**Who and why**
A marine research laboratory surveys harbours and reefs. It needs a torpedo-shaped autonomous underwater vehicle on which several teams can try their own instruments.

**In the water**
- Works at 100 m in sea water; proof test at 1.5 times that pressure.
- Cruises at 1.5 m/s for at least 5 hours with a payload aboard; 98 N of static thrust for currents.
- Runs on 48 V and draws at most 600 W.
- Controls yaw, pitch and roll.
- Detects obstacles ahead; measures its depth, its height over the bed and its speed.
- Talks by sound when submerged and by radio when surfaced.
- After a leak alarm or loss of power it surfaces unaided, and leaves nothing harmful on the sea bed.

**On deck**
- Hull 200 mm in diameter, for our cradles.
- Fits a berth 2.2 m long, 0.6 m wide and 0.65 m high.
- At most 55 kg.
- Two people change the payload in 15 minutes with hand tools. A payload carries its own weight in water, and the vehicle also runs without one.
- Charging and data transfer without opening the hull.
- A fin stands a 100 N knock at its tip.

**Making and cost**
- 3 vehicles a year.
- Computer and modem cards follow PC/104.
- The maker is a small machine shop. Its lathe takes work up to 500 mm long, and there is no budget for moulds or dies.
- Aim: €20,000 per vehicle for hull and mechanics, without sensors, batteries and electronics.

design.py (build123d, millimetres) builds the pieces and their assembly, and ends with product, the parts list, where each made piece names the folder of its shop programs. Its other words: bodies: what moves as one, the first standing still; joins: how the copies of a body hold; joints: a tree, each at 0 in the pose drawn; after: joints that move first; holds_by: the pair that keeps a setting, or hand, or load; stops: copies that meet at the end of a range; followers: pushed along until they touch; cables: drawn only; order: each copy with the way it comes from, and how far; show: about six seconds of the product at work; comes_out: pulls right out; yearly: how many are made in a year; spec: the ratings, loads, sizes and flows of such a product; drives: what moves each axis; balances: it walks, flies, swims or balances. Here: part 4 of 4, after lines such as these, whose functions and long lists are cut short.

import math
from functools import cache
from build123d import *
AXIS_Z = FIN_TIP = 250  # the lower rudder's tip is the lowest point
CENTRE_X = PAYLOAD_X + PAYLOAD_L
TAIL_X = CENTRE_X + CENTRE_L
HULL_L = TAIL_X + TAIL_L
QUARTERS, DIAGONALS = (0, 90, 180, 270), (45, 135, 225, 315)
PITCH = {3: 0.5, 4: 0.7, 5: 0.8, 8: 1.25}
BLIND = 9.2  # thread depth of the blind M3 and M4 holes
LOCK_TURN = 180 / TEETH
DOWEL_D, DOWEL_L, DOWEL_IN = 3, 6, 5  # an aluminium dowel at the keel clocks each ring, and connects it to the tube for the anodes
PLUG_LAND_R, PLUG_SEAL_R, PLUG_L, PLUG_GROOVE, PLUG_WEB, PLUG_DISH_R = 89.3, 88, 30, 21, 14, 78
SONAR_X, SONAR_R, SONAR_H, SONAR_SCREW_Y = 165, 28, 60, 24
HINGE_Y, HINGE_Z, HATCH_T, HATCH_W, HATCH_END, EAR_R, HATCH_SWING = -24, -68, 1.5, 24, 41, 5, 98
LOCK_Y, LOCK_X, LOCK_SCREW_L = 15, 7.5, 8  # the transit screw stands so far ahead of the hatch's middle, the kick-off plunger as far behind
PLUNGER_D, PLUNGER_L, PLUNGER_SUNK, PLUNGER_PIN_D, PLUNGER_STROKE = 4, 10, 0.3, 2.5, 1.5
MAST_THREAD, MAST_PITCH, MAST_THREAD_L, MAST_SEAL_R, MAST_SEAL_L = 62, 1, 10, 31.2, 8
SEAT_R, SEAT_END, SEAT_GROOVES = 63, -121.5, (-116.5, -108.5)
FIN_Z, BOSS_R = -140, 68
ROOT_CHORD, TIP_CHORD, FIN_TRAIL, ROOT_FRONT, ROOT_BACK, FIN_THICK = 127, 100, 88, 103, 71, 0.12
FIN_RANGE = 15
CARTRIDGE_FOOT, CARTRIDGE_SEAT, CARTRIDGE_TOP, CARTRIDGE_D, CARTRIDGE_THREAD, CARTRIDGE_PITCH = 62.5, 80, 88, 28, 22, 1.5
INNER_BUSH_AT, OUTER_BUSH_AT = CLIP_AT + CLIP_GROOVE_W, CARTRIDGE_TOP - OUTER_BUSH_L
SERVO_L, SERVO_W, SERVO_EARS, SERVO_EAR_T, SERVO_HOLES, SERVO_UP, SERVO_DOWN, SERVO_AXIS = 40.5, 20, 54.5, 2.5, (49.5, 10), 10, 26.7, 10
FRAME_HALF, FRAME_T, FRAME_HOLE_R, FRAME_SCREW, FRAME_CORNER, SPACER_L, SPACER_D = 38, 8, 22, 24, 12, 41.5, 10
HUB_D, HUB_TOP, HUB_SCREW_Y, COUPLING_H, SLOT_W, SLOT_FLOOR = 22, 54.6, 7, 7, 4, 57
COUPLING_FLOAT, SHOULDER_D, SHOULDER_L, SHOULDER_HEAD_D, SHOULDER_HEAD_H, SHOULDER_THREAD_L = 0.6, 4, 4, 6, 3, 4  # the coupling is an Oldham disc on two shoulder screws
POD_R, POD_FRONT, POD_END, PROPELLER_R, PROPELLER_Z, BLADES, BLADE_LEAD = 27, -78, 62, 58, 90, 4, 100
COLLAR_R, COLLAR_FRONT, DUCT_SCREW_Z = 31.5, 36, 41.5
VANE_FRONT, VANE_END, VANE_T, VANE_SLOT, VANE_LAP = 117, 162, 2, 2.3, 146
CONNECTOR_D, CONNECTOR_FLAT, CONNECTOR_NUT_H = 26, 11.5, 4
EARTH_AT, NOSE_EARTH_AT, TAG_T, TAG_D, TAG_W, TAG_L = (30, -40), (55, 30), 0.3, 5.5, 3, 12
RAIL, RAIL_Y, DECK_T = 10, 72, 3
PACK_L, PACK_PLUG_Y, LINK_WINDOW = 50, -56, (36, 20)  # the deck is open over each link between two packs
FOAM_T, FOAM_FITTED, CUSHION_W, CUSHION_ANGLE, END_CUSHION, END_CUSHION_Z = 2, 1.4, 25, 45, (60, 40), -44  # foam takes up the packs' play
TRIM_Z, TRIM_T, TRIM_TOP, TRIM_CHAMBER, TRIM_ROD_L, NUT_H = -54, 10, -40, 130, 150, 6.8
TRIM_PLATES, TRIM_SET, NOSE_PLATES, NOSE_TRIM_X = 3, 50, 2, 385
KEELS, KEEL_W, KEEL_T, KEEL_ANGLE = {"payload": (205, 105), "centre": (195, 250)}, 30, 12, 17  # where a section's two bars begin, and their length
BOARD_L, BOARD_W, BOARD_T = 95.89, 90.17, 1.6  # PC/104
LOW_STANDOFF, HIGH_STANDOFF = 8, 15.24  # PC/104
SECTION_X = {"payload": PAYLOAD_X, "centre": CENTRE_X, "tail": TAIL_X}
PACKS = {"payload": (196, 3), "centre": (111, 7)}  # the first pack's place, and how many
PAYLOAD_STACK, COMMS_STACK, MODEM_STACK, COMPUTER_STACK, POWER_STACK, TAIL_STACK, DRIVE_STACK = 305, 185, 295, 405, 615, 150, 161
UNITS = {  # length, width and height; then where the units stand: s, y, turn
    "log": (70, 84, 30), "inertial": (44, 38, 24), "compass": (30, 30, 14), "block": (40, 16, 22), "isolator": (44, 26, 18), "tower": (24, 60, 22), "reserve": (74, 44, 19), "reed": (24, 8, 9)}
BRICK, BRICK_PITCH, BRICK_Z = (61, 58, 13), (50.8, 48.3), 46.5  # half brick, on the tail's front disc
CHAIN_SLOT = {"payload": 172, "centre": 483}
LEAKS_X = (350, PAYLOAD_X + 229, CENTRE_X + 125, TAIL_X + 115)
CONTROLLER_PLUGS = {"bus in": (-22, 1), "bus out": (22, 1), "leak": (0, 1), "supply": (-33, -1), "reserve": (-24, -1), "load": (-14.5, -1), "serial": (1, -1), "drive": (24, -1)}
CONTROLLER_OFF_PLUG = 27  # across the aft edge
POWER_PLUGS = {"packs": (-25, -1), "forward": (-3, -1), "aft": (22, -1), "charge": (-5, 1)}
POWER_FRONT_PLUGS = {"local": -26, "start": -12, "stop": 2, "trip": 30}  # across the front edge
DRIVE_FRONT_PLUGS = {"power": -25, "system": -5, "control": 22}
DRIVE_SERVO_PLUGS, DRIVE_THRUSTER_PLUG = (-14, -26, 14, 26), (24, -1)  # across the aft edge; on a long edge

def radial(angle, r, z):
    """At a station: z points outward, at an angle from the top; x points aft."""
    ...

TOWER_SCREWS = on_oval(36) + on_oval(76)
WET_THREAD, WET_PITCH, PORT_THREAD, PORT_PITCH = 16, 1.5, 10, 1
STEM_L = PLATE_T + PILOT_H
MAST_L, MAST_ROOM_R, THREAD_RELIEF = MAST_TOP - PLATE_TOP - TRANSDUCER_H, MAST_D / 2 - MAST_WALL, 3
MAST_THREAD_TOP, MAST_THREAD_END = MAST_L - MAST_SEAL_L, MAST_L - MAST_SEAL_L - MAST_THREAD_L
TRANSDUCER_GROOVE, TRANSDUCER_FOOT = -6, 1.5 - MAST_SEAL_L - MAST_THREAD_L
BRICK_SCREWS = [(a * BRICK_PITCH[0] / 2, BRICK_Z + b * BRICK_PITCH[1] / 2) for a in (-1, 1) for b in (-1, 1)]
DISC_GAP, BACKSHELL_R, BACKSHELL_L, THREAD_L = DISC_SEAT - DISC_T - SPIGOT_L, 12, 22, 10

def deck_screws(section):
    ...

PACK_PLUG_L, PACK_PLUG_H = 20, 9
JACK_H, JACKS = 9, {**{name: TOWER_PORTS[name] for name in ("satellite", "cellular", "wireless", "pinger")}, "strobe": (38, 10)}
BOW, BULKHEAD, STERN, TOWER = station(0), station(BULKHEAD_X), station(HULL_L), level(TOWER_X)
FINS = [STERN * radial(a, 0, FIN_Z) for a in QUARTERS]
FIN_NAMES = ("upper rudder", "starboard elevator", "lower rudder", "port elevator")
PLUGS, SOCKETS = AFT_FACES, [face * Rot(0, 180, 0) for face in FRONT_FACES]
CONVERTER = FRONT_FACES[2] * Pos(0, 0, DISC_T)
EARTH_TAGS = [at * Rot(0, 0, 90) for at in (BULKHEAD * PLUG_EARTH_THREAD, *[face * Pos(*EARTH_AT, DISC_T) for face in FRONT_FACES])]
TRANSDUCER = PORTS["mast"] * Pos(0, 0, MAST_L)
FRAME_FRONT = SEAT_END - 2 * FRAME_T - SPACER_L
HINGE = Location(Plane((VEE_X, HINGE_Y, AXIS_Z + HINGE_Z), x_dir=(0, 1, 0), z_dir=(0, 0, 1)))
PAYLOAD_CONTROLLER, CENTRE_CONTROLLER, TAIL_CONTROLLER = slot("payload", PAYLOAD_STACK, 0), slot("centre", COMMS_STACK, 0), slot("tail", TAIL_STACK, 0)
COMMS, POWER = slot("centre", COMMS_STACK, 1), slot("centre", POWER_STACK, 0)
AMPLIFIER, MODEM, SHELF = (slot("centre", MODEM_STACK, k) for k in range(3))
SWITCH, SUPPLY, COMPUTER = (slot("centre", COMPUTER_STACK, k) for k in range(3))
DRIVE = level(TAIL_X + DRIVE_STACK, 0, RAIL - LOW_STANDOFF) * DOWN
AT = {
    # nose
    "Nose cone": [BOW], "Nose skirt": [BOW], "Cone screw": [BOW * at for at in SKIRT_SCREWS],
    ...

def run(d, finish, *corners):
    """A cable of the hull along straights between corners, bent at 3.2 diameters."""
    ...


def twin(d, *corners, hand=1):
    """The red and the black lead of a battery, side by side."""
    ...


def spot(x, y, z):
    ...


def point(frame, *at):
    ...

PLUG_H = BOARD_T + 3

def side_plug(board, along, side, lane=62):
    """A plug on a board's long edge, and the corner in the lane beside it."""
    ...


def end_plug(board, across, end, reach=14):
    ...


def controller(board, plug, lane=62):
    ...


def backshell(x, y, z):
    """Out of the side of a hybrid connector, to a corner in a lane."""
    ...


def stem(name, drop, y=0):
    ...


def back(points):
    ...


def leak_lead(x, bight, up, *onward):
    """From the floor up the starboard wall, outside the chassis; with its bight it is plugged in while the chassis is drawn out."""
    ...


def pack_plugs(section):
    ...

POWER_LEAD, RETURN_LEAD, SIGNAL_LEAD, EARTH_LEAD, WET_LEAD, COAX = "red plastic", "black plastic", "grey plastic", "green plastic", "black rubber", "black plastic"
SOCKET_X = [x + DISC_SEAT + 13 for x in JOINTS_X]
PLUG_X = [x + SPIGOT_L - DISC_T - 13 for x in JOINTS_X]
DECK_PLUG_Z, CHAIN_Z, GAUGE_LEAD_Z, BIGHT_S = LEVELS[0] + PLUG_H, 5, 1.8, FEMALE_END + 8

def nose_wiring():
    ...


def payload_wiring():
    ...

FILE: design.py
def tower_wiring():
    """Every lead of the tower has a loop, and is plugged in under the opening while the plate is lifted."""
    block, top = AT["Tower block"][0], UNITS["tower"][2]

    def to_jack(name):
        jack = TOWER * Pos(*JACKS[name])
        return run(2.5, COAX, *stem(name, 30), point(jack, -40, 0, 80), point(jack, -40, 0, 63), point(jack, 0, 0, 63), point(COMMS, *JACKS[name], BOARD_T + JACK_H))

    def to_block(d, finish, y, lean, high, *start):
        """Forward under the saddle, round a loop, and down into the block; the thickest loop leans to fit."""
        low = top + 3.25 * d
        return run(d, finish, *start, point(block, -33, y + lean, high), point(block, -33, y, low), point(block, 0, y, low), point(block, 0, y, top))

    return [to_jack(name) for name in JACKS] + [
        to_block(4, COAX, -20, 0, 63, point(TRANSDUCER, 0, 0, TRANSDUCER_FOOT), stem("mast", 34)[1]),
        to_block(5, POWER_LEAD, -5, 19, 64, *stem("tether", 20, -2), point(block, 12, 14, 64)), to_block(4, SIGNAL_LEAD, 20, 0, 63, *stem("tether", 14, 2.5), point(block, 12, 20, 63))]


def centre_wiring():
    """All but the leak sensor's lead lie within 81 mm of the axis, and pass the rings with the chassis."""
    x, slot_x, last = CENTRE_X, CENTRE_X + CHAIN_SLOT["centre"], pack_plugs("centre")[-1] + PACK_PLUG_L / 2
    inertial, compass, reserve, reed, block = (AT[name][0] for name in ("Inertial unit", "Compass", "Reserve battery", "Reed switch", "Tower block"))
    stop, bus_out, block_side, reed_h = AT["Reed switch"][1], CONTROLLER_PLUGS["bus out"][0], UNITS["tower"][1] / 2, UNITS["reed"][2]
    return [
        run(7, POWER_LEAD, *backshell(SOCKET_X[1], -68, 36), spot(x + 560, -68, 36), *back(side_plug(POWER, *POWER_PLUGS["forward"], 69))),
        run(7, POWER_LEAD, *side_plug(POWER, *POWER_PLUGS["aft"], 68), *back(backshell(PLUG_X[2], -68, DECK_PLUG_Z))),
        *twin(3.5, spot(last, PACK_PLUG_Y, CHAIN_Z), spot(slot_x - 9, PACK_PLUG_Y, CHAIN_Z), spot(slot_x + 15, PACK_PLUG_Y, 23), *back(side_plug(POWER, *POWER_PLUGS["packs"], 60))),
        run(5, POWER_LEAD, point(block, -6, block_side, 19), point(block, -6, 67, 22), spot(x + 530, 67, 36), spot(x + 590, 62, 36), *back(side_plug(POWER, *POWER_PLUGS["charge"], 62))),
        run(4, SIGNAL_LEAD, point(block, 8, -block_side, 6), point(block, 8, -65, 6), spot(x + 390, -65, 19), *back(side_plug(SWITCH, 16, -1, 65))),
        run(4, COAX, point(block, 6, block_side, 19), point(block, 6, 58, 21), spot(x + 240, 58, 34), *back(side_plug(AMPLIFIER, -16, 1, 59))),
        run(4, POWER_LEAD, *end_plug(POWER, POWER_FRONT_PLUGS["local"], -1, 20), spot(x + 500, -56, 38), *back(side_plug(SUPPLY, 16, -1, 59))),
        run(3, POWER_LEAD, *side_plug(SUPPLY, -16, -1, 55), *back(side_plug(AMPLIFIER, 16, -1, 55))),
        run(3, POWER_LEAD, *side_plug(AMPLIFIER, -16, -1, 62), *back(controller(CENTRE_CONTROLLER, "supply"))),
        *twin(1.6, point(reserve, -UNITS["reserve"][0] / 2, -14, 9), point(reserve, -55, -14, 9), spot(x + 220, -50, 52), spot(x + 175, -57, 46), *back(controller(CENTRE_CONTROLLER, "reserve", 57))),
        run(2, SIGNAL_LEAD, point(reed, 0, 0, reed_h), point(reed, 0, 0, 15.5), spot(x + 500, -31, 71), *back(end_plug(POWER, POWER_FRONT_PLUGS["start"], -1, 12))),
        run(2, SIGNAL_LEAD, point(stop, -4, 0, reed_h), point(stop, -4, 0, 17), spot(x + 560, 45, 36), spot(x + 560, 12, 36), *back(end_plug(POWER, POWER_FRONT_PLUGS["stop"], -1, 12))),
        run(2, SIGNAL_LEAD, point(stop, -UNITS["reed"][0] / 2, 0, 7.5), point(stop, -30, 0, 7.5), spot(x + 530, 52, 19), spot(x + 240, 52, 19), *back(end_plug(CENTRE_CONTROLLER, CONTROLLER_OFF_PLUG, 1, 7))),
        run(2.5, POWER_LEAD, *side_plug(SUPPLY, -16, 1, 54), *back(side_plug(MODEM, 16, 1, 54))),
        run(2.5, POWER_LEAD, *side_plug(SUPPLY, 16, 1, 54), spot(x + 355, 52, 58), point(reserve, 15, 38, 8), point(reserve, 15, UNITS["reserve"][1] / 2, 8)),
        run(1.3, SIGNAL_LEAD, spot(last, PACK_PLUG_Y, GAUGE_LEAD_Z), spot(slot_x - 5, PACK_PLUG_Y, GAUGE_LEAD_Z), spot(slot_x + 17, PACK_PLUG_Y, 18), spot(x + 660, PACK_PLUG_Y, 18),
            spot(x + 675, PACK_PLUG_Y, 30), *back(backshell(PLUG_X[2] + 5, PACK_PLUG_Y, 30))),
        run(2, SIGNAL_LEAD, *controller(CENTRE_CONTROLLER, "load", 52), spot(x + 172, -52, 58), spot(x + 470, -55, 56), spot(x + 530, 30, 50), *back(end_plug(POWER, POWER_FRONT_PLUGS["trip"], -1, 12))),
        run(3, SIGNAL_LEAD, *controller(CENTRE_CONTROLLER, "serial", 57), *back(side_plug(COMMS, 16, -1, 57))),
        run(5, SIGNAL_LEAD, *backshell(SOCKET_X[1], 62, DECK_PLUG_Z), *back(controller(CENTRE_CONTROLLER, "bus in"))),
        run(4, SIGNAL_LEAD, *side_plug(CENTRE_CONTROLLER, bus_out - 5, 1, 68), *back(side_plug(SWITCH, 10, 1, 68))),
        run(4, SIGNAL_LEAD, *side_plug(COMMS, 16, 1, 59), point(COMMS, 140, 59, PLUG_H), *back(side_plug(SWITCH, -16, 1, 59))),
        run(2.5, SIGNAL_LEAD, *side_plug(CENTRE_CONTROLLER, bus_out + 5, 1, 58), spot(x + 250, 66, 19), spot(x + 655, 62, 19), spot(x + 670, 60, 32),
            *back(backshell(PLUG_X[2] + 5, 60, 32))),
        run(3, SIGNAL_LEAD, *end_plug(COMPUTER, -24, 1, 10), *back(end_plug(SWITCH, -24, 1, 10))),
        run(5, SIGNAL_LEAD, *side_plug(SWITCH, 22, 1, 70), *back(backshell(PLUG_X[2], 70, DECK_PLUG_Z))),
        run(4, SIGNAL_LEAD, *side_plug(MODEM, 16, -1, 60), *back(side_plug(SWITCH, -16, -1, 60))),
        run(3, SIGNAL_LEAD, point(inertial, 0, -10, UNITS["inertial"][2]), *back(end_plug(COMPUTER, -6, 1, 33))),
        run(3, SIGNAL_LEAD, point(compass, 0, 0, UNITS["compass"][2]), *back(end_plug(COMPUTER, 4, 1, 81))),
        leak_lead(LEAKS_X[2], x + MODEM_STACK, x + COMMS_STACK, *back(controller(CENTRE_CONTROLLER, "leak", 85)))]


def tail_wiring():
    """The leads of servos and thruster are looped, to be plugged in while the chassis is drawn out."""
    turn_x, loop_x, gap_x, lead_r = TAIL_X + 93, TAIL_X + 100, TAIL_X + DRIVE_STACK + BOARD_L / 2 + 5, FRAME_HALF - SERVO_DOWN + 4
    reach = TAIL_X + DRIVE_STACK - BOARD_L / 2 - turn_x
    servo_leads = [run(1.3, "orange plastic", point(fin, SERVO_AXIS, 0, lead_r), point(fin, 15.5, 0, lead_r), point(fin, 15.5, 0, 6.5), point(fin, -33, 0, 6.5),
                       spot(gap_x + 4, -across / 2, 12), spot(gap_x + 4, -across, 49), spot(loop_x, -across, 49), spot(loop_x, -across, 40), spot(gap_x, -across, 40), *back(end_plug(DRIVE, across, 1, 5)))
                   for fin, across in zip(FINS, DRIVE_SERVO_PLUGS)]
    brick = [lead for side, finish in ((1, POWER_LEAD), (-1, RETURN_LEAD)) for across in [DRIVE_FRONT_PLUGS["power"] + 2.5 * side] for x in [SOCKET_X[2] - 3.2 + 2 * side] for lead in (
        run(3.5, finish, *backshell(x, -52, 22), spot(x, -52, 58), spot(x, -BRICK[0] / 2, 58)),
        run(3.5, finish, point(CONVERTER, -across, 32, BRICK[2]), spot(turn_x, -across, 32), *back(end_plug(DRIVE, across, -1, reach))))]
    return servo_leads + brick + [
        run(3, POWER_LEAD, spot(SOCKET_X[2] + 6, -DRIVE_FRONT_PLUGS["system"], RAIL - LOW_STANDOFF - PLUG_H), end_plug(DRIVE, DRIVE_FRONT_PLUGS["system"], -1)[0]),
        run(3, POWER_LEAD, *backshell(SOCKET_X[2] + 4, -57, DECK_PLUG_Z), *back(controller(TAIL_CONTROLLER, "supply", 57))),
        run(5, SIGNAL_LEAD, *backshell(SOCKET_X[2], 62, DECK_PLUG_Z), *back(controller(TAIL_CONTROLLER, "bus in"))),
        run(4, SIGNAL_LEAD, *controller(TAIL_CONTROLLER, "drive", 64), spot(turn_x, -62, 36), spot(turn_x, -22, 36), *back(end_plug(DRIVE, DRIVE_FRONT_PLUGS["control"], -1, reach))),
        run(6, COAX, spot(HULL_L + SEAT_END, 0, 0), spot(HULL_L + FRAME_FRONT + 3, 0, 0), spot(TAIL_X + 198, 40, -45), spot(loop_x, 46, -50), spot(loop_x, 60, -9),
            *back(side_plug(DRIVE, *DRIVE_THRUSTER_PLUG, 66))),
        leak_lead(LEAKS_X[3], TAIL_X + 195, TAIL_X + TAIL_STACK, *back(controller(TAIL_CONTROLLER, "leak", 82)))]


def earth_wiring():
    """From each tag to the coupling's connector beside it, and under the deck from connector to connector."""
    eyes = [point(tag, TAG_L - TAG_W / 2, 0, TAG_T) for tag in EARTH_TAGS]
    plugs, sockets, lane = [x - 4 for x in PLUG_X], [x + 4 for x in SOCKET_X], (60, CHAIN_Z)
    return ([run(1.6, EARTH_LEAD, eye, *back(backshell(x, eye[1], eye[2] - AXIS_Z))) for eye, x in zip(eyes, plugs[:1] + sockets)]
            + [run(1.6, EARTH_LEAD, *backshell(front, *lane), *back(backshell(aft, *lane))) for front, aft in zip(sockets, plugs[1:])])


def pack_link(x):
    """From the socket at x to the next pack's: both poles, and the gauge's wire."""
    ends = x + PACK_PLUG_L / 2, x + PACK_L - PACK_PLUG_L / 2
    return [*twin(3.5, *[spot(end, PACK_PLUG_Y, CHAIN_Z) for end in ends]), run(1.3, SIGNAL_LEAD, *[spot(end, PACK_PLUG_Y, GAUGE_LEAD_Z) for end in ends])]


PACK_LINKS = [lead for name in PACKS for x in pack_plugs(name)[:-1] for lead in pack_link(x)]


# ================================================================ order of assembly
FORE, AFT, TOP, KEEL = [-1, 0, 0], [1, 0, 0], [0, 0, 1], [0, 0, -1]
TUBE_ENDS = ("Female ring-1", "Male ring-1", "Female ring-2", "Long male ring-1", "Female ring-3", "Tail shell-1")


def some(name, first=1, count=None):
    return [f"{name}-{k}" for k in range(first, first + count if count else len(AT[name]) + 1)]


def axis_of(frame, sign=1):
    return [round(sign * v, 5) for v in frame.z_axis.direction]


def put(name, first=1, count=None, way=None, travel=40):
    """One step for each copy; it comes from a way, or from where its own z points."""
    return [{"put": [copy], "from": way or axis_of(AT[name][int(copy.rpartition("-")[2]) - 1]), "travel": travel} for copy in some(name, first, count)]


def together(name, first=1, count=None, way=None, travel=40):
    """Copies that don't touch each other and come from the same side, in one step."""
    return [{**put(name, first, 1, way, travel)[0], "put": some(name, first, count)}]


def start(*copies):
    return [{"put": list(copies)}]


def group(name, *steps):
    return [{"group": name, "steps": [step for some_steps in steps for step in some_steps]}]


def fit(name, way, travel, **more):
    return [{"put": ["@" + name], "from": way, "travel": travel, **more}]


def earth_tag(k):
    return put("Earth tag", k, 1) + put("Earth screw", k, 1)


def end_disc(kind, k, *more):
    """An end disc with its connector, built aside."""
    if kind == "aft":
        return group(f"aft disc {k}", start(f"Aft disc-{k}"), together("Guide pin", 2 * k - 1, 2), together("Guide screw", 2 * k - 1, 2), put("Bus plug", k, 1), put("Wave washer", k, 1, FORE),
                     put("Connector nut", k, 1, FORE), *more)
    return group(f"front disc {k}", start(f"Front disc-{k}"), put("Bus socket", k, 1), put("Connector nut", k + 3, 1, AFT), earth_tag(k + 1), *more)


def frame(name, k, first_screw, fittings=(), on_disc=()):
    """Deck, rails and front disc of a chassis."""
    return (start(f"{name.title()} deck-1") + list(fittings) + together(f"{name.title()} rail", way=KEEL) + together("Deck screw", first_screw, 2 * len(deck_screws(name)))
            + end_disc("front", k, on_disc) + fit(f"front disc {k}", FORE, 40) + together("Rail screw", 5 + 2 * k, 2))


def close_chassis(k, *more):
    return end_disc("aft", k, *more) + fit(f"aft disc {k}", AFT, 160 if more else 40) + together("Rail screw", 2 * k - 1, 2)


def fit_tray(name, divider, first_pack, far_end):
    """The row is built in the open tray, each pack lowered beside the last and slid onto its link; the loaded tray then goes under the deck."""
    row = [{"put": [copy], "path": [[15, 0, 0], [0, 0, 100]]} for copy in some("Battery pack", first_pack, PACKS[name][1])]
    return group(f"{name} tray", start(f"{name.title()} tray-1"), together(f"{name.title()} cushion", way=TOP, travel=100), put("Divider", divider, 1, TOP, 100), put("End cushion", divider, 1),
                 row, far_end, fit(f"{name} tray end", TOP, 100)) + fit(f"{name} tray", KEEL, 100)


def bond_rings(k):
    """With the welding, machining and anodising done, a tube takes its two ends, each with its O-ring on and the epoxy behind that, and their dowels."""
    steps = []
    for n, out, tip in ((2 * k - 1, FORE, AFT), (2 * k, AFT, FORE)):
        steps += group(f"tube end {n}", start(TUBE_ENDS[n - 1]), put("Lap seal", n, 1, tip)) + fit(f"tube end {n}", out, 40)
    return steps + together("Ring dowel", 2 * k - 1, 2, KEEL)


def lay_in(name, travel):
    """Brought in through the female ring, and bedded on the tube's floor."""
    return [{"put": [copy], "path": [[0, 20 * side, 30], [-travel, 0, 0]]} for copy, side in zip(some(name), (1, -1))]


def leak_sensor(k, way):
    """Stuck to the floor, through one end of the shell."""
    return group(f"leak {k}", start(f"Leak sensor-{k}"), put("Sensor pad", k, 1, KEEL)) + [{"put": [f"@leak {k}"], "path": [[0, 0, 40], [way, 0, 0]]}]


def penetrators():
    units = ("Pinger", "Satellite antenna", "Cellular antenna", "Wireless antenna", "Tether socket", "Strobe")
    head = group("transducer", start("Transducer-1"), put("Transducer seal", way=KEEL))
    return together("Port seal") + put("Mast seal") + [step for name in (*units, "Mast") for step in put(name, travel=220)] + head + fit("transducer", TOP, 40)


def tower_screws():
    """Brought in from the side, under the hoop."""
    return [{"put": [copy], "path": [[0, 0, 30], [0, math.copysign(80, y), 0]]} for copy, (x, y) in zip(some("Tower screw"), TOWER_SCREWS)]


def fin_cartridge(k):
    out, inward = axis_of(FINS[k - 1]), axis_of(FINS[k - 1], -1)
    return (group(f"cartridge {k}", start(f"Fin cartridge-{k}"), put("Shaft seal", k, 1), put("Cartridge seal", k, 1), put("Outer bush", k, 1),
                  put("Fin shaft", k, 1, inward, 80), put("Inner bush", k, 1, inward), put("Circlip", k, 1, inward))
            + fit(f"cartridge {k}", out, 50))


def servo(k):
    return ([{"put": [f"Servo case-{k}", f"Servo output-{k}"], "from": axis_of(FINS[k - 1]), "travel": 40}] + together("Servo screw", 4 * k - 3, 4)
            + put("Fin coupling", k, 1) + together("Coupling screw", 2 * k - 1, 2))


def couple(name, k):
    """Pushed in 15 degrees out of line, turned to lock, and screwed."""
    return fit(name, FORE, 80, turn={"at": [0, 0, AXIS_Z], "axis": AFT, "angle": LOCK_TURN}) + put("Joint screw", 4 * k - 3, 4)


PAYLOAD_PACKS = PACKS["payload"][1]
TAIL_STEPS = (
    group("tail hull", start("Tail tube-1"), bond_rings(3)) + start("@tail hull") + leak_sensor(4, -160)
    + group("servo module", start("Tail bulkhead-1"), put("Tail seal", way=FORE), put("Socket seal", 2, 1), put("Wet socket", 2, 1), put("Servo plate", 1, 1, FORE), together("Spacer", 1, 4, FORE),
            put("Servo plate", 2, 1, FORE), together("Frame screw", 1, 4, travel=70), *[servo(k) for k in (1, 2, 3, 4)])
    + fit("servo module", AFT, 100) + [step for k in (1, 2, 3, 4) for step in fin_cartridge(k)]  # the tongues clock the module before it is screwed down
    + together("Flange screw") + put("Vacuum washer") + put("Vacuum plug") + put("Anode", 2, 1) + put("Anode screw", 2, 1)
    + together("Spacer", 5, 3, travel=50) + put("Thruster clamp") + together("Frame screw", 5, 3, travel=70) + put("Tail cone", travel=70) + put("Fairing screw", 1, 4)
    + group("thruster", start("Thruster-1", "Propeller-1"), group("duct", start("Duct-1"), together("Vane insert", travel=10)), fit("duct", FORE, 270), put("Fairing screw", 5, 4),
            put("Level vane", way=AFT), put("Upright vane", way=AFT, travel=50), together("Vane screw"))
    + fit("thruster", AFT, 120) + put("Pinch screw", travel=80) + put("Fin", travel=70) + put("Fin pin")
    + group("tail chassis", frame("tail", 3, 15, on_disc=put("Thruster converter") + together("Converter screw")),
            together("Low standoff", 25, 4), put("Controller board", 4, 1), together("Board screw", 21, 4),
            together("Low standoff", 29, 4), put("Drive board"), together("Board screw", 25, 4),
            group("fine trim", start("Trim rod-2"), put("Fine trim slug", travel=100), put("Trim nut", 5, 1, FORE, 80), put("Trim nut", 6, 1, AFT, 80), put("Trim nut", 7, 1, FORE)),
            fit("fine trim", AFT, 30), put("Trim nut", 8, 1, FORE))
    + fit("tail chassis", FORE, 230) + together("Disc screw", 9, 4, travel=80))
CENTRE_STEPS = group(
    "centre section",
    group("centre hull", start("Centre tube-1"), put("Tower saddle"), bond_rings(2)), start("@centre hull"),
    leak_sensor(3, -240), lay_in("Centre keel", 520), lay_in("Centre runner", 660),
    group("centre chassis", frame("centre", 2, 7),
          fit_tray("centre", 3, PAYLOAD_PACKS + 1,
                   group("centre tray end", start("Trim rod-1"), put("Trim nut", 1, 1, FORE), put("Trim weight", 1, TRIM_PLATES, travel=150), put("Trim nut", 2, 2, AFT, 70), put("Divider", 5, 1),
                         put("Trim nut", 4, 1), put("Divider", 4, 1, FORE), put("End cushion", 4, 1, FORE))),
          put("Tray screw", 5), close_chassis(3),
          together("Low standoff", 9, 16), put("Controller board", 3, 1), put("Modem amplifier"), put("Ethernet switch"), put("Power board"), together("Board screw", 9, 4),
          together("High standoff", 1, 12), put("Comms card"), put("Modem processor"), put("Supply card"), together("High standoff", 13, 8), put("Reserve shelf"), put("Computer"),
          together("Board screw", 13, 8), together("Shelf screw"), put("Reserve battery"), put("Reed switch"), together("Unit screw", 15, 4),
          put("Inertial unit"), put("Compass"), put("Tower block"), together("Unit screw", 7, 8)),
    fit("centre chassis", FORE, 740), together("Disc screw", 5, 4, travel=80), put("Tower seal"),
    group("tower", start("Tower plate-1"), penetrators()), fit("tower", TOP, 30),
    group("cage", start("Cage foot-1"), together("Cage upright"), put("Cage hoop")), fit("cage", TOP, 220), tower_screws(), put("Joint seal", 5, 2))
PAYLOAD_STEPS = group(
    "payload section",
    group("payload hull", start("Payload tube-1"), put("Log well", way=KEEL), bond_rings(1)), start("@payload hull"),
    leak_sensor(2, 230), lay_in("Payload keel", 340), lay_in("Payload runner", 360),
    group("payload chassis", frame("payload", 1, 1, put("Grommet", way=FORE, travel=90)),
          fit_tray("payload", 1, 1, group("payload tray end", start("Divider-2"), put("End cushion", 2, 1, FORE))), put("Tray screw", 1, 4),
          close_chassis(2), together("Low standoff", 5, 4), put("Controller board", 2, 1), together("Board screw", 5, 4), put("Log electronics"), put("Bus block"), put("Battery isolator"),
          together("Unit screw", 1, 6)),
    fit("payload chassis", FORE, 440), together("Disc screw", 1, 4, travel=80),
    group("log", start("Log head-1"), put("Log seal", travel=50)), fit("log", KEEL, 70), together("Log screw"), put("Joint seal", 3, 2))
NOSE_STEPS = group(
    "nose section", start("Nose shell-1"), leak_sensor(1, -150),
    group("nose works", start("Nose bulkhead-1"), put("Nose seal"), put("Socket seal", 1, 1), put("Wet socket", 1, 1), put("Wet plug"),
          put("Socket seal", 3, 1), put("Relief valve"), put("Anode", 1, 1), put("Anode screw", 1, 1), earth_tag(1),
          together("Low standoff", 1, 4), put("Controller board", 1, 1), together("Board screw", 1, 4), together("Post stud"), together("Nose post"),
          close_chassis(1, group("nose trim", start("Trim rod-3"), put("Trim nut", 9, 1, FORE, 80), put("Trim weight", TRIM_PLATES + 1, travel=90), put("Trim nut", 10, 2, AFT, 70)),
                        fit("nose trim", FORE, 30), put("Trim nut", 12, 1)),
          group("drop ballast", start("Ballast hopper-1"), put("Magnet insert"), put("Transit insert"), [{"put": ["Plunger body-1", "Plunger pin-1"], "from": KEEL, "travel": 20}],
                put("Holding magnet", way=KEEL), put("Magnet screw"), put("Ballast tube"), put("Ballast hatch", way=KEEL), put("Hinge pin", way=FORE), put("Transit screw"),
                [{"put": ["Steel shot-1"], "in_place": "poured"}], put("Tube plug")),
          fit("drop ballast", FORE, 40), together("Hopper screw", travel=55),
          group("sensors", start("Sensor bracket-1"), put("Altimeter", way=FORE, travel=90), put("Altimeter screw"), put("Sonar"), together("Sonar screw", travel=60),
                put("Sensor clip", way=[0, -1, 0]), put("Pressure sensor", travel=80), put("Clip screw")),
          fit("sensors", FORE, 60), together("Bracket screw", travel=20)),
    fit("nose works", FORE, 240), put("Bulkhead screw"),
    group("cone", start("Nose cone-1"), put("Nose skirt")), fit("cone", FORE, 200), put("Cone screw"), put("Joint seal", 1, 2))


# ================================================================ product
ALLOY, SHEET, STAINLESS, ACETAL = "aluminium 6061-T6", "aluminium 5052-H32", "stainless steel 316", "acetal (POM)"
BRIGHT, CREAM, WHITE, DARK = "aluminium", "#d9d2a6 plastic", "#f1f1ec plastic", "#343c4a paint"


def made(name, material, finish, **more):
    return {name: {"folder": name.lower().replace(" ", "_"), "material": material, "finish": finish, **more}}


def bought(name, what, material, finish, grams, *threads):
    return {name: {"bought": what, "material": material, "finish": finish, "grams": grams, **({"threads": list(threads)} if threads else {})}}


def fastener(name, size):
    return {name: {"bought": size, "material": STAINLESS, "finish": "stainless steel"}}


def seal(name, size):
    return {name: {"bought": "ORING " + size, "material": "rubber NBR", "finish": "black rubber"}}


def thread(male, d, pitch, frame, start, end):
    return {"male": male, "d": d, "pitch": pitch, "from": list(point(frame, 0, 0, start)), "to": list(point(frame, 0, 0, end))}


HERE = Location()
PORT_STEM = thread(True, PORT_THREAD, PORT_PITCH, HERE, 0, -STEM_L)
BUS_THREAD = thread(True, CONNECTOR_D, 1, HERE, 0, -THREAD_L)
SERVO = "digital servo 40.5 x 20, metal gears, potentiometer feedback, round aluminium hub, 5 V 1.5 N m"
PLUNGER = "smooth spring plunger 4 x 10, pin, stainless, 3 to 6 N"
THRUSTER = "underwater thruster, brushless motor 48 V 500 W with current limit, planetary gear 6:1, magnetically coupled 116 mm propeller, 10 kgf"
PIECES = [
    made("Nose cone", ACETAL, CREAM), made("Nose skirt", ACETAL, CREAM), made("Nose shell", ALLOY, BRIGHT), made("Nose bulkhead", ALLOY, BRIGHT), made("Nose post", ALLOY, BRIGHT),
    made("Sensor bracket", ACETAL, "grey plastic"), made("Ballast hopper", "PA12", WHITE), made("Ballast tube", "PVC", "#2f9e44 plastic"),
    made("Ballast hatch", "stainless steel 430", "black paint"),  # its coat keeps off the sea, and is the gap that stops the dead magnet from holding it
    made("Female ring", ALLOY, BRIGHT), made("Male ring", ALLOY, BRIGHT), made("Long male ring", ALLOY, BRIGHT),
    made("Payload tube", ALLOY, BRIGHT), made("Centre tube", ALLOY, BRIGHT), made("Tail tube", ALLOY, BRIGHT), made("Log well", ALLOY, BRIGHT),
    made("Tower saddle", ALLOY, BRIGHT), made("Tower plate", ALLOY, BRIGHT), made("Cage foot", SHEET, "white paint"), made("Cage upright", SHEET, "white paint"), made("Cage hoop", SHEET, "white paint"),
    made("Front disc", SHEET, BRIGHT), made("Aft disc", SHEET, BRIGHT), made("Divider", SHEET, BRIGHT), made("Reserve shelf", SHEET, BRIGHT),
    *[made(f"{name.title()} rail", ALLOY, BRIGHT) for name in SECTION_X], *[made(f"{name.title()} deck", SHEET, BRIGHT) for name in SECTION_X], *[made(f"{name.title()} tray", SHEET, BRIGHT) for name in PACKS],
    made("Trim weight", STAINLESS, "stainless steel"), made("Fine trim slug", "brass C360", "brass"), made("Guide pin", "brass C360", "brass"),
    made("Controller board", "FR4", "green"), made("Power board", "FR4", "green"), made("Drive board", "FR4", "green"), made("Leak sensor", "FR4", "green"),
    made("Tail shell", ALLOY, BRIGHT, threads=[thread(False, CARTRIDGE_THREAD, CARTRIDGE_PITCH, radial(a, 0, FIN_Z), CARTRIDGE_SEAT, BOSS_R) for a in QUARTERS]),
    made("Tail bulkhead", ALLOY, BRIGHT), made("Tail cone", ALLOY, BRIGHT), made("Servo plate", ALLOY, BRIGHT), made("Spacer", ALLOY, BRIGHT), made("Thruster clamp", ALLOY, BRIGHT),
    made("Fin cartridge", STAINLESS, "stainless steel", threads=[thread(True, CARTRIDGE_THREAD, CARTRIDGE_PITCH, HERE, CARTRIDGE_SEAT - THREAD_RELIEF, CARTRIDGE_FOOT)]),
    made("Fin shaft", STAINLESS, "stainless steel"),
    made("Fin coupling", "brass C360", "brass"), made("Fin", "PA12", WHITE),
    made("Duct", "PA12", DARK), made("Level vane", SHEET, DARK), made("Upright vane", SHEET, DARK),
    made("Mast", ALLOY, "#2e1d16 paint", threads=[thread(True, WET_THREAD, WET_PITCH, HERE, -THREAD_RELIEF, -STEM_L), thread(False, MAST_THREAD, MAST_PITCH, HERE, MAST_THREAD_TOP, MAST_THREAD_END)]),
    *[made(f"{name.title()} keel", STAINLESS, "stainless steel") for name in KEELS], *[made(f"{name.title()} runner", "PET", WHITE) for name in PACKS],
    bought("Thruster", THRUSTER, "aluminium", "#4a505a paint", 1150, *[thread(False, 3, 0.5, radial(a, POD_R, DUCT_SCREW_Z), 0, -7.5) for a in QUARTERS]),
    bought("Propeller", THRUSTER, "PA6-GF30", "#3a3028 plastic", 130),
    bought("Servo case", SERVO, "pa6, glass-filled", "black plastic", 58.8),
    bought("Servo output", SERVO, "aluminium", "aluminium", 5, *[thread(False, 3, 0.5, Pos(0, side * HUB_SCREW_Y, HUB_TOP - FRAME_HALF), 0, -4.5) for side in (-1, 1)]),
    bought("Battery pack", "lithium polymer battery pack 13S, 48 V 2.3 Ah 110 Wh, in a hard half-round case, with protection circuit, gauge and thermistor", "ABS", "#2b4f9e plastic", 900),
    bought("Reserve battery", "lithium polymer battery pack 3S, 11.1 V 2 Ah, in a hard screw-on case, with 12 V charger, protection circuit and thermistor", "ABS", "#e07a1f plastic", 150),
    bought("Battery isolator", "solid-state battery switch 60 V 15 A, both ways and powered from either side, with precharge, 20 A fuse and enable input", "aluminium", "black paint", 45),

    bought("Thruster converter", "DC-DC converter, half brick with base plate, 37 to 75 V in, 48 V 500 W out", "aluminium", "black paint", 115,
           *[thread(False, 3, 0.5, Pos(*at), 0, BRICK[2]) for at in BRICK_SCREWS]),
    bought("Sonar", "scanning obstacle sonar 700 kHz, 12 V 4 W, 750 m rated", "aluminium", "black rubber", 320, *[thread(False, 4, 0.7, Pos(side * SONAR_SCREW_Y, 0), 0, BLIND) for side in (-1, 1)]),
    bought("Altimeter", "echo altimeter 500 kHz, right-angle head, 12 V 1 W", "acetal", "dark grey plastic", 420),
    bought("Pressure sensor", "submersible pressure sensor 0 to 20 bar absolute, 12 V, 0.5 to 4.5 V out", STAINLESS, "stainless steel", 130),  # it reads to 189 m, well past the limit that drops the ballast
    bought("Sensor clip", "P-clip 20 mm, band 12 wide, nylon, M4", "PA6", "black plastic", 3),
    bought("Holding magnet", "holding electromagnet 20 x 15, potted, 48 V 2 W, 25 N", "steel", "nickel", 28),
    bought("Plunger body", PLUNGER, STAINLESS, "stainless steel", 0.7), bought("Plunger pin", PLUNGER, STAINLESS, "stainless steel", 0.2),  # it throws the hatch off the dead magnet
    # The transit screw holds the hatch shut ashore, and is taken out at launch once the vehicle is on; shot is refilled through the outlet, keel up
    bought("Transit screw", "knurled thumb screw M4 x 8, with collar, head 16 x 9.5", STAINLESS, "stainless steel", 8.4, thread(True, 4, PITCH[4], HERE, 0, -LOCK_SCREW_L)),
    bought("Relief valve", "subsea pressure relief valve M16x1.5, opens outward at 0.7 bar", "aluminium", "black paint", 18, thread(True, WET_THREAD, WET_PITCH, HERE, 0, -PLUG_WEB)),
    bought("Anode", "zinc button anode 25 x 8, countersunk for M4", "zinc", "zinc", 24),  # on bare seats; the earth leads, the dowels and the bulkhead's screws connect every section to them
    bought("Earth tag", "solder tag M3, straight", "brass, tinned", "tinned", 0.1),
    # The shot is left on the sea bed, so it is harmless steel; an austenitic grade neither rusts into a lump nor clings to the magnet
    bought("Steel shot", "round stainless steel shot 2 mm, annealed, non-magnetic, loose fill", STAINLESS, "stainless steel", 1030),
    bought("Tube plug", "vented rubber pull plug for a 37 mm bore, with flange and knob", "rubber EPDM", "black rubber", 9),
    bought("Wet socket", "wet-mate bulkhead connector M16x1.5, 12 contacts, 15 A", STAINLESS, "stainless steel", 60, thread(True, WET_THREAD, WET_PITCH, HERE, 0, -PLUG_WEB)),
    bought("Wet plug", "wet-mate cable plug, 12 contacts, moulded four-way splice, a 10 mm wet-mate plug on each branch", "rubber CR", "black rubber", 25),
    bought("Bus plug", "keyed hybrid panel plug M26x1 with a flat, 4 x 25 A and 10 signal contacts", "aluminium", "black plastic", 45, BUS_THREAD),
    bought("Bus socket", "keyed hybrid panel socket M26x1 with a flat, 4 x 25 A and 10 signal contacts", "aluminium", "black plastic", 40, BUS_THREAD),
    bought("Connector nut", "thin panel nut M26x1, hexagon 32, 4 thick, brass", "brass", "nickel", 12, thread(False, CONNECTOR_D, 1, HERE, 0, CONNECTOR_NUT_H)),
    {"Wave washer": {"bought": "wave spring washer for bearing 6201, 31.6 x 26.4 x 0.4, 50 N", "material": "spring steel", "finish": "bright steel", "grams": 0.74, "flexible": True}},
    bought("Bus block", "distribution terminal block, 4 poles, 32 A", "PA6", "grey plastic", 45),
    bought("Tower block", "plug-in terminal block on screw feet, 10 poles, 20 A, with three keyed plugs", "PA6", "#2f9e44 plastic", 45),
    bought("Log head", "Doppler velocity log transducer head, 4 beams, 600 kHz", "aluminium bronze", "#e6d21e paint", 950),
    bought("Log electronics", "Doppler velocity log electronics, 48 V 4 W, RS-232", "aluminium", "#e6d21e paint", 350),
    bought("Transducer", "acoustic modem ring transducer, potted in polyurethane, M62x1 spigot", "polyurethane", "#2e1d16 plastic", 340,
           thread(True, MAST_THREAD, MAST_PITCH, HERE, 0.5 - MAST_SEAL_L, TRANSDUCER_FOOT)),
    bought("Pinger", "locator pinger 37.5 kHz with its own protected cell for 30 days, 12 V start input, M10x1 stem", "polyurethane", "#3a1218 plastic", 70, PORT_STEM),
    bought("Strobe", "LED strobe light 12 V 1 W under a clear dome, M10x1 stem", "PC", "#e8e07a plastic", 25, PORT_STEM),
    bought("Tether socket", "wet-mate bulkhead connector M10x1 with blanking cap, charging 15 A with pilot contact, and Ethernet", STAINLESS, "stainless steel", 45, PORT_STEM),
    bought("Satellite antenna", "potted GPS antenna on a stalk, M10x1 stem", "polyurethane", "light grey plastic", 40, PORT_STEM),
    bought("Cellular antenna", "potted GSM antenna, M10x1 stem", "polyurethane", "black plastic", 35, PORT_STEM),
    bought("Wireless antenna", "potted 2.4 GHz antenna, M10x1 stem", "polyurethane", "black plastic", 32, PORT_STEM),
    bought("Comms card", "PC/104 GPS, GSM and wireless LAN module with Ethernet port and sleep mode, 9 to 60 V 3 W, with a 12 V output", "FR4", "#1f6b3a plastic", 95),
    bought("Modem amplifier", "PC/104 acoustic modem amplifier module, 48 V, 2 W listening", "FR4", "#1f6b3a plastic", 210),
    bought("Modem processor", "PC/104 acoustic modem signal processor module, 5 V 3 W", "FR4", "#1f6b3a plastic", 95),
    bought("Supply card", "PC/104 power supply module, 48 V to 5 and 12 V", "FR4", "#1f6b3a plastic", 180),
    bought("Computer", "PC/104 single-board computer with heat sink, 5 V 8 W", "FR4", "#1f6b3a plastic", 150),
    bought("Ethernet switch", "PC/104 Ethernet switch module, 8 ports, 5 V 2 W", "FR4", "#1f6b3a plastic", 85),
    bought("Inertial unit", "inertial measurement unit, 5 V 0.5 W", "aluminium", "#e07a1f paint", 60),
    bought("Compass", "tilt-compensated compass module, 5 V 0.1 W", "ABS", "black plastic", 20),
    bought("Reed switch", "two-pole reed switch in a screw-on housing, 100 V 0.5 A", "ABS", "white plastic", 4),
    bought("Sensor pad", "double-sided foam tape pad 22 x 14 x 2", "foam", "grey plastic", 0.3),
    *[bought(f"{name.title()} cushion", f"self-adhesive foam tape {CUSHION_W} x {FOAM_T}, {count * PACK_L - 2 * FOAM_T} long", "foam", "black plastic", round(0.35 * count, 1)) for name, (first, count) in PACKS.items()],
    bought("End cushion", "self-adhesive foam pad 60 x 40 x 2", "foam", "black plastic", 0.7),
    *[bought(f"{kind} standoff", f"male-female hexagon standoff M3 x {length} + 6, 5.5 across flats, brass", "brass", "brass", round(0.22 * length, 1),
             thread(True, 3, 0.5, HERE, -0.75, -6), thread(False, 3, 0.5, HERE, length, length - 6)) for kind, length in (("Low", LOW_STANDOFF), ("High", HIGH_STANDOFF))],
    bought("Vacuum plug", "screw plug DIN908 M10x1, stainless, hexagon socket 5", STAINLESS, "stainless steel", 8, thread(True, PORT_THREAD, PORT_PITCH, HERE, -1.5, -8)),
    bought("Vacuum washer", "bonded seal M10, 10.7 x 16 x 1.5, nitrile, 400 bar", STAINLESS, "#3f9e6a plastic", 1),
    {"Circlip": {"bought": "bore circlip DIN 472 16 x 1, groove 16.8 x 1.1", "material": "spring steel", "finish": "blackened spring steel", "grams": 0.6, "flexible": True}},
    *[{name: {"bought": f"slotted spring pin ISO 8752 3 x {length}, stainless", "material": STAINLESS, "finish": "stainless steel", "grams": round(0.033 * length, 2), "flexible": True}}
      for name, length in (("Hinge pin", 30), ("Fin pin", 14))],
    {"Grommet": {"bought": "rubber grommet for a 20 mm hole, 20 x 15, 3 mm panel", "material": "rubber", "finish": "black rubber", "grams": 2.2, "flexible": True}},
    bought("Tower seal", "O-ring 118 x 2.5", "rubber NBR", "black rubber", 2.3),
    bought("Inner bush", "sintered bronze bush 10 x 16 x 6", "sintered bronze SINT-A50, oil-soaked", "bronze, brass-coloured", 4.9),
    bought("Outer bush", "plain bush 10 x 12 x 8, plastic for use under water, 80 MPa", "PPS-GF40", "grey plastic", 0.5),
    bought("Coupling screw", "shoulder screw 4 x 4, M3 x 4, head 6 x 3, stainless", STAINLESS, "stainless steel", 1.2, thread(True, 3, PITCH[3], HERE, -0.8, -SHOULDER_THREAD_L)),
    {"Magnet insert": {"bought": "INSERT M3x4"}, "Vane insert": {"bought": "INSERT M3x4"}, "Transit insert": {"bought": "INSERT M4x6"}},
    seal("Joint seal", "182x3.5"), seal("Nose seal", "170x3.5"), seal("Tail seal", "120x3.5"), seal("Log seal", "64.5x2"), seal("Cartridge seal", "24.5x2"), seal("Shaft seal", "9.5x2"),
    seal("Lap seal", "190x2"), seal("Socket seal", "18x2"), seal("Port seal", "11.5x1.5"), seal("Mast seal", "24.5x2"), seal("Transducer seal", "59x2"),
    fastener("Cone screw", "ISO10642 M4x10"), fastener("Bulkhead screw", "ISO10642 M4x12"), fastener("Joint screw", "ISO10642 M4x12"),
    fastener("Fairing screw", "ISO10642 M3x10"), fastener("Anode screw", "ISO10642 M4x16"), fastener("Bracket screw", "ISO4762 M4x16"),
    fastener("Sonar screw", "ISO4762 M4x55"), fastener("Clip screw", "ISO4762 M4x10"), fastener("Hopper screw", "ISO4762 M4x50"),
    fastener("Log screw", "ISO4762 M3x12"), fastener("Tower screw", "ISO7380 M4x20"), fastener("Disc screw", "ISO4762 M3x10"),
    fastener("Rail screw", "ISO4762 M4x12"), fastener("Deck screw", "ISO4762 M3x10"), fastener("Tray screw", "ISO7380 M3x8"),
    fastener("Board screw", "ISO4762 M3x6"), fastener("Shelf screw", "ISO4762 M3x8"), fastener("Unit screw", "ISO4762 M3x6"),
    fastener("Flange screw", "ISO4762 M3x16"), fastener("Frame screw", "ISO4762 M4x65"), fastener("Servo screw", "ISO4762 M4x10"),
    fastener("Pinch screw", "ISO4762 M5x25"), fastener("Altimeter screw", "ISO4026 M4x10"), fastener("Magnet screw", "ISO4026 M3x8"),
    fastener("Post stud", "ISO4026 M4x16"), fastener("Guide screw", "ISO4762 M3x10"), fastener("Converter screw", "ISO4762 M3x10"),
    fastener("Vane screw", "ISO7380 M3x6"), fastener("Earth screw", "ISO4762 M3x6"),
    {"Ring dowel": {"bought": f"ISO2338 {DOWEL_D}x{DOWEL_L}", "material": ALLOY, "finish": BRIGHT}},
    fastener("Trim nut", "ISO4032 M8"), fastener("Trim rod", f"ROD M8x{TRIM_ROD_L}"),
]
FIN_COPIES = ("Fin", "Fin shaft", "Fin pin", "Fin coupling", "Servo output")
PLUG_NAMES = ("nose plug", "payload plug", "centre plug")
UNSCREW = 360 * 10  # the transit screw is out after ten turns
DRIVE_SPEED = 300  # degrees a second under load
THRUST, FIN_LIFT = 98, 33


def swing(*angles):
    return dict(zip(FIN_NAMES, angles))


# Supply rails and what hangs on them:
# packs, 48 V (39 to 55): seven in the centre and three in the payload section, in parallel by their links, each behind its own protection; their gauge wire joins the harness
# battery bus, 48 V: the centre's packs join it by the power board's 20 A fuse and first relay, the payload's by their isolator, which has its own fuse and precharge and is
#   enabled with that relay; it runs in the red harness (3 x 2.5 mm2 and the enable wire) forward only. While the vehicle is off, every contact of the couplings is dead
# system bus, 48 V, 16 A: from the battery bus by a 20 A fuse and the second relay, through the red harness and the hybrid connectors to every section. A 4.7 ohm resistor
#   charges it first, so that the relay closes onto a few volts; both relays break 20 A at 200 V DC. No plug of a board fits another socket of that board that differs in its pins
# charging, 15 A: from the tether socket by the tower block, a 20 A fuse and an ideal diode to the centre's packs, ahead of the first relay: it wakes flat packs, and the socket's
#   contact is dead without the charger, which switches on only when it finds the pilot's resistor. Once the second relay has proved open the first closes, for the payload's packs
# stop circuit: a magnet at Reed switch-1 latches both relays; one at Reed switch-2, or the centre controller's trip lead (a leak, the health monitor), drops the system bus,
#   with or without the charger: thruster and fins stop, and the ballast falls unless the transit screw is in
# thruster, 48 V 10.4 A: it alone hangs on the converter, by the drive board's capacitor bank and the Wet socket-2 cable, and limits itself to 500 W, so it gives its peak torque
#   only under 1300 rpm; the converter's 40 W of loss go through paste, front disc and ring to the sea, 15 K warmer; the 12 V supply and 0 to 5 V speed signal come from the drive board
# fin servos, 5 V, 2 A each at stall: the drive board's switched 8 A converter, fed from the system bus by its own lead and 2 A fuse; pulses from the tail controller's drive plug;
#   feedback stays inside each servo
# controllers, 5 V and 12 V, 0.5 A each, behind a 1 A fuse; all four are alike, so some plugs stay free, and their lamps, like the power board's, are for the bench; leak sensor on the leak plug
# grey harness: Ethernet from controller to controller, and through the switch to computer, modem, wireless LAN and tether; run level, gauge and leak line pass the switch by
# nose: sonar, altimeter and pressure sensor (read by a 16-bit converter, to 1 cm) on the nose controller's serial plug (12 V) and the magnet (48 V 40 mA) on its load plug, which holds through a reset; all through Wet socket-1
# payload: the log's head on its electronics, and those on the controller's serial plug (48 V)
# centre, behind the power board's 3 A fuse: supply card, modem amplifier with the mast, and controller; the supply card (5 and 12 V) feeds computer and switch through its stack,
#   inertial unit and compass through the computer, and the modem's processor (5 V 0.6 A) and the reserve's charger (12 V) by a lead each
# earth lead, green: it joins the sections' metal to each other and so to the anodes, and carries no supply
# reserve, 11.1 V 1 A: it latches on with the centre controller, and the second pole of Reed switch-2 switches it off; after a trip it keeps that controller alive and, through its
#   serial plug, the strobe and the comms card, which sleeps between reports: 0.6 W for a day and a half; the pinger, once started, runs on its own cell
product = {
    "name": "Autonomous underwater vehicle",
    "yearly": 3,
    "balances": True,  # it swims; ashore it lies in a cradle
    "pieces": {name: piece for entry in PIECES for name, piece in entry.items()},
    "bodies": {"hull": ["Centre tube-1"], "propeller": ["Propeller-1"], "hatch": ["Ballast hatch-1"], "transit screw": ["Transit screw-1"], "plunger": ["Plunger pin-1"],
               **{name: [f"Bus plug-{k}", f"Connector nut-{k}"] for k, name in enumerate(PLUG_NAMES, 1)},
               **{name: [f"{piece}-{k}" for piece in FIN_COPIES] + some("Coupling screw", 2 * k - 1, 2) for k, name in enumerate(FIN_NAMES, 1)}},
    # Well, saddle, cage and the hoop's own butt are TIG welded, the cone is spin-welded; glue is epoxy, polyurethane under keel bars and runners, or the foam's own.
    # Dry screws and the plugs' nuts go in with threadlocker, wet screws and stems with isolating paste; those of anodes and nose bulkhead sit in bare metal, with zinc paste.
    "joins": [
        *[[end, f"{name.title()} tube-1", "glue"] for k, name in enumerate(SECTION_X, 1) for end in TUBE_ENDS[2 * k - 2:2 * k]],
        *[[dowel, end, "press"] for dowel, end in zip(some("Ring dowel"), TUBE_ENDS)],
        *[[bar, f"{name.title()} tube-1", "glue"] for name in KEELS for kind in ("runner", "keel") for bar in some(f"{name.title()} {kind}")],
        *[[bar, "Long male ring-1", "glue"] for bar in some("Centre runner")],
        ["Log well-1", "Payload tube-1", "weld"], ["Tower saddle-1", "Centre tube-1", "weld"], ["Nose cone-1", "Nose skirt-1", "weld"],
        *[[upright, part, "weld"] for upright in some("Cage upright") for part in ("Cage foot-1", "Cage hoop-1")],
        *[[tube, "Ballast hopper-1", "glue"] for tube in some("Ballast tube")], *[[plug, tube, "press"] for plug, tube in zip(some("Tube plug"), some("Ballast tube"))],
        *[[f"{piece}-1", "Ballast hopper-1", "press"] for piece in ("Hinge pin", "Magnet insert", "Transit insert")], ["Plunger body-1", "Ballast hopper-1", "glue"],
        ["Wet plug-1", "Wet socket-1", "press"], ["Grommet-1", "Payload deck-1", "snap"], ["Sensor clip-1", "Pressure sensor-1", "clamp"],
        *[[pad, divider, "glue"] for pad, divider in zip(some("End cushion"), some("Divider"))],
        *[[strip, f"{name.title()} tray-1", "glue"] for name in PACKS for strip in some(f"{name.title()} cushion")],
        *[[pad, other, "glue"] for pad, board, shell in zip(some("Sensor pad"), some("Leak sensor"), ("Nose shell-1", "Payload tube-1", "Centre tube-1", "Tail tube-1")) for other in (board, shell)],
        *[[f"Fin pin-{k}", f"{piece}-{k}", "press"] for k in (1, 2, 3, 4) for piece in ("Fin shaft", "Fin")],
        *[[f"{piece}-{k}", f"Fin cartridge-{k}", "press"] for k in (1, 2, 3, 4) for piece in ("Inner bush", "Outer bush")],
        ["Thruster clamp-1", "Thruster-1", "clamp"], *[[sleeve, "Duct-1", "press"] for sleeve in some("Vane insert")]],
    "joints": [
        {"name": "propeller", "type": "hinge", "on": "hull", "moves": "propeller", "at": list(spot(HULL_L + PROPELLER_Z, 0, 0)), "axis": AFT},
        *[{"name": name, "type": "hinge", "on": "hull", "moves": name, "at": list(point(fin, 0, 0, OUTER_BUSH_AT)), "axis": axis_of(fin), "range": [-FIN_RANGE, FIN_RANGE]} for name, fin in zip(FIN_NAMES, FINS)],
        {"name": "hatch", "type": "hinge", "on": "hull", "moves": "hatch", "at": list(HINGE.position), "axis": FORE, "range": [0, HATCH_SWING], "holds_by": ["Holding magnet-1", "Ballast hatch-1"],
         "after": {"transit screw": UNSCREW}},
        {"name": "transit screw", "type": "screw", "on": "hull", "moves": "transit screw", "at": list(AT["Transit screw"][0].position), "axis": KEEL, "pitch": PITCH[4], "range": [0, UNSCREW], "comes_out": True},
        {"name": "plunger", "type": "slide", "on": "hull", "moves": "plunger", "at": list(AT["Plunger pin"][0].position), "axis": KEEL, "range": [0, PLUNGER_STROKE - PLUNGER_SUNK]},
        *[{"name": name, "type": "hinge", "on": "hull", "moves": name, "at": list(plug.position), "axis": FORE, "range": [0, LOCK_TURN], "holds_by": [f"Wave washer-{k}", f"Connector nut-{k}"]}
          for k, (name, plug) in enumerate(zip(PLUG_NAMES, PLUGS), 1)]],
    "stops": [{"joint": "hatch", "at": HATCH_SWING, "between": ["Ballast hatch-1", "Nose skirt-1"]},
              *[{"joint": name, "at": at, "between": [f"Bus plug-{k}", f"Aft disc-{k}"]} for k, name in enumerate(PLUG_NAMES, 1) for at in (0, LOCK_TURN)]],
    "followers": [{"joint": "plunger", "between": ["Plunger pin-1", "Ballast hatch-1"], "toward": 1}],
    "drives": [
        {"joint": "propeller", "by": ["Thruster-1", "Propeller-1"], "rated": 1.7, "peak": 2.5, "speed": 12000, "brake": False},
        *[{"joint": name, "by": [f"Servo case-{k}", f"Servo output-{k}"], "rated": 0.5, "peak": 1.5, "speed": DRIVE_SPEED, "brake": False} for k, name in enumerate(FIN_NAMES, 1)]],  # on 5 V
    "cables": nose_wiring() + payload_wiring() + tower_wiring() + centre_wiring() + tail_wiring() + earth_wiring() + PACK_LINKS,
    "order": TAIL_STEPS + CENTRE_STEPS + couple("centre section", 3) + PAYLOAD_STEPS + couple("payload section", 2) + NOSE_STEPS + couple("nose section", 1),
    "show": [
        {"move": {"transit screw": UNSCREW}, "seconds": 0.6},
        {"move": {"propeller": 540, **swing(0, FIN_RANGE, 0, -FIN_RANGE)}, "seconds": 1.2},
        {"move": {"propeller": 1080, **swing(FIN_RANGE, -FIN_RANGE, -FIN_RANGE, FIN_RANGE)}, "seconds": 1.2},
        {"move": {"propeller": 1620, **swing(-FIN_RANGE, 0, FIN_RANGE, 0)}, "seconds": 1.2},
        {"move": {"propeller": 2160, **swing(10, 10, 10, 10)}, "seconds": 1.2},
        {"move": {"propeller": 2520, **swing(0, 0, 0, 0)}, "seconds": 0.8},
        {"move": {"hatch": 90}, "seconds": 0.6}],
    "spec": {"size": [HULL_L + VANE_END, 2 * FIN_TIP, None], "grams": 50000,
             "volts": 48, "watts": 600,
             "loads": [{"on": "Propeller-1", "newtons": THRUST, "way": FORE, "at": list(spot(HULL_L + PROPELLER_Z, 0, 0))},
                       {"on": "Fin-1", "newtons": FIN_LIFT, "way": [0, 1, 0], "at": list(point(FINS[0], 0, 0, (ROOT_FRONT + FIN_TIP) / 2))}]},
}
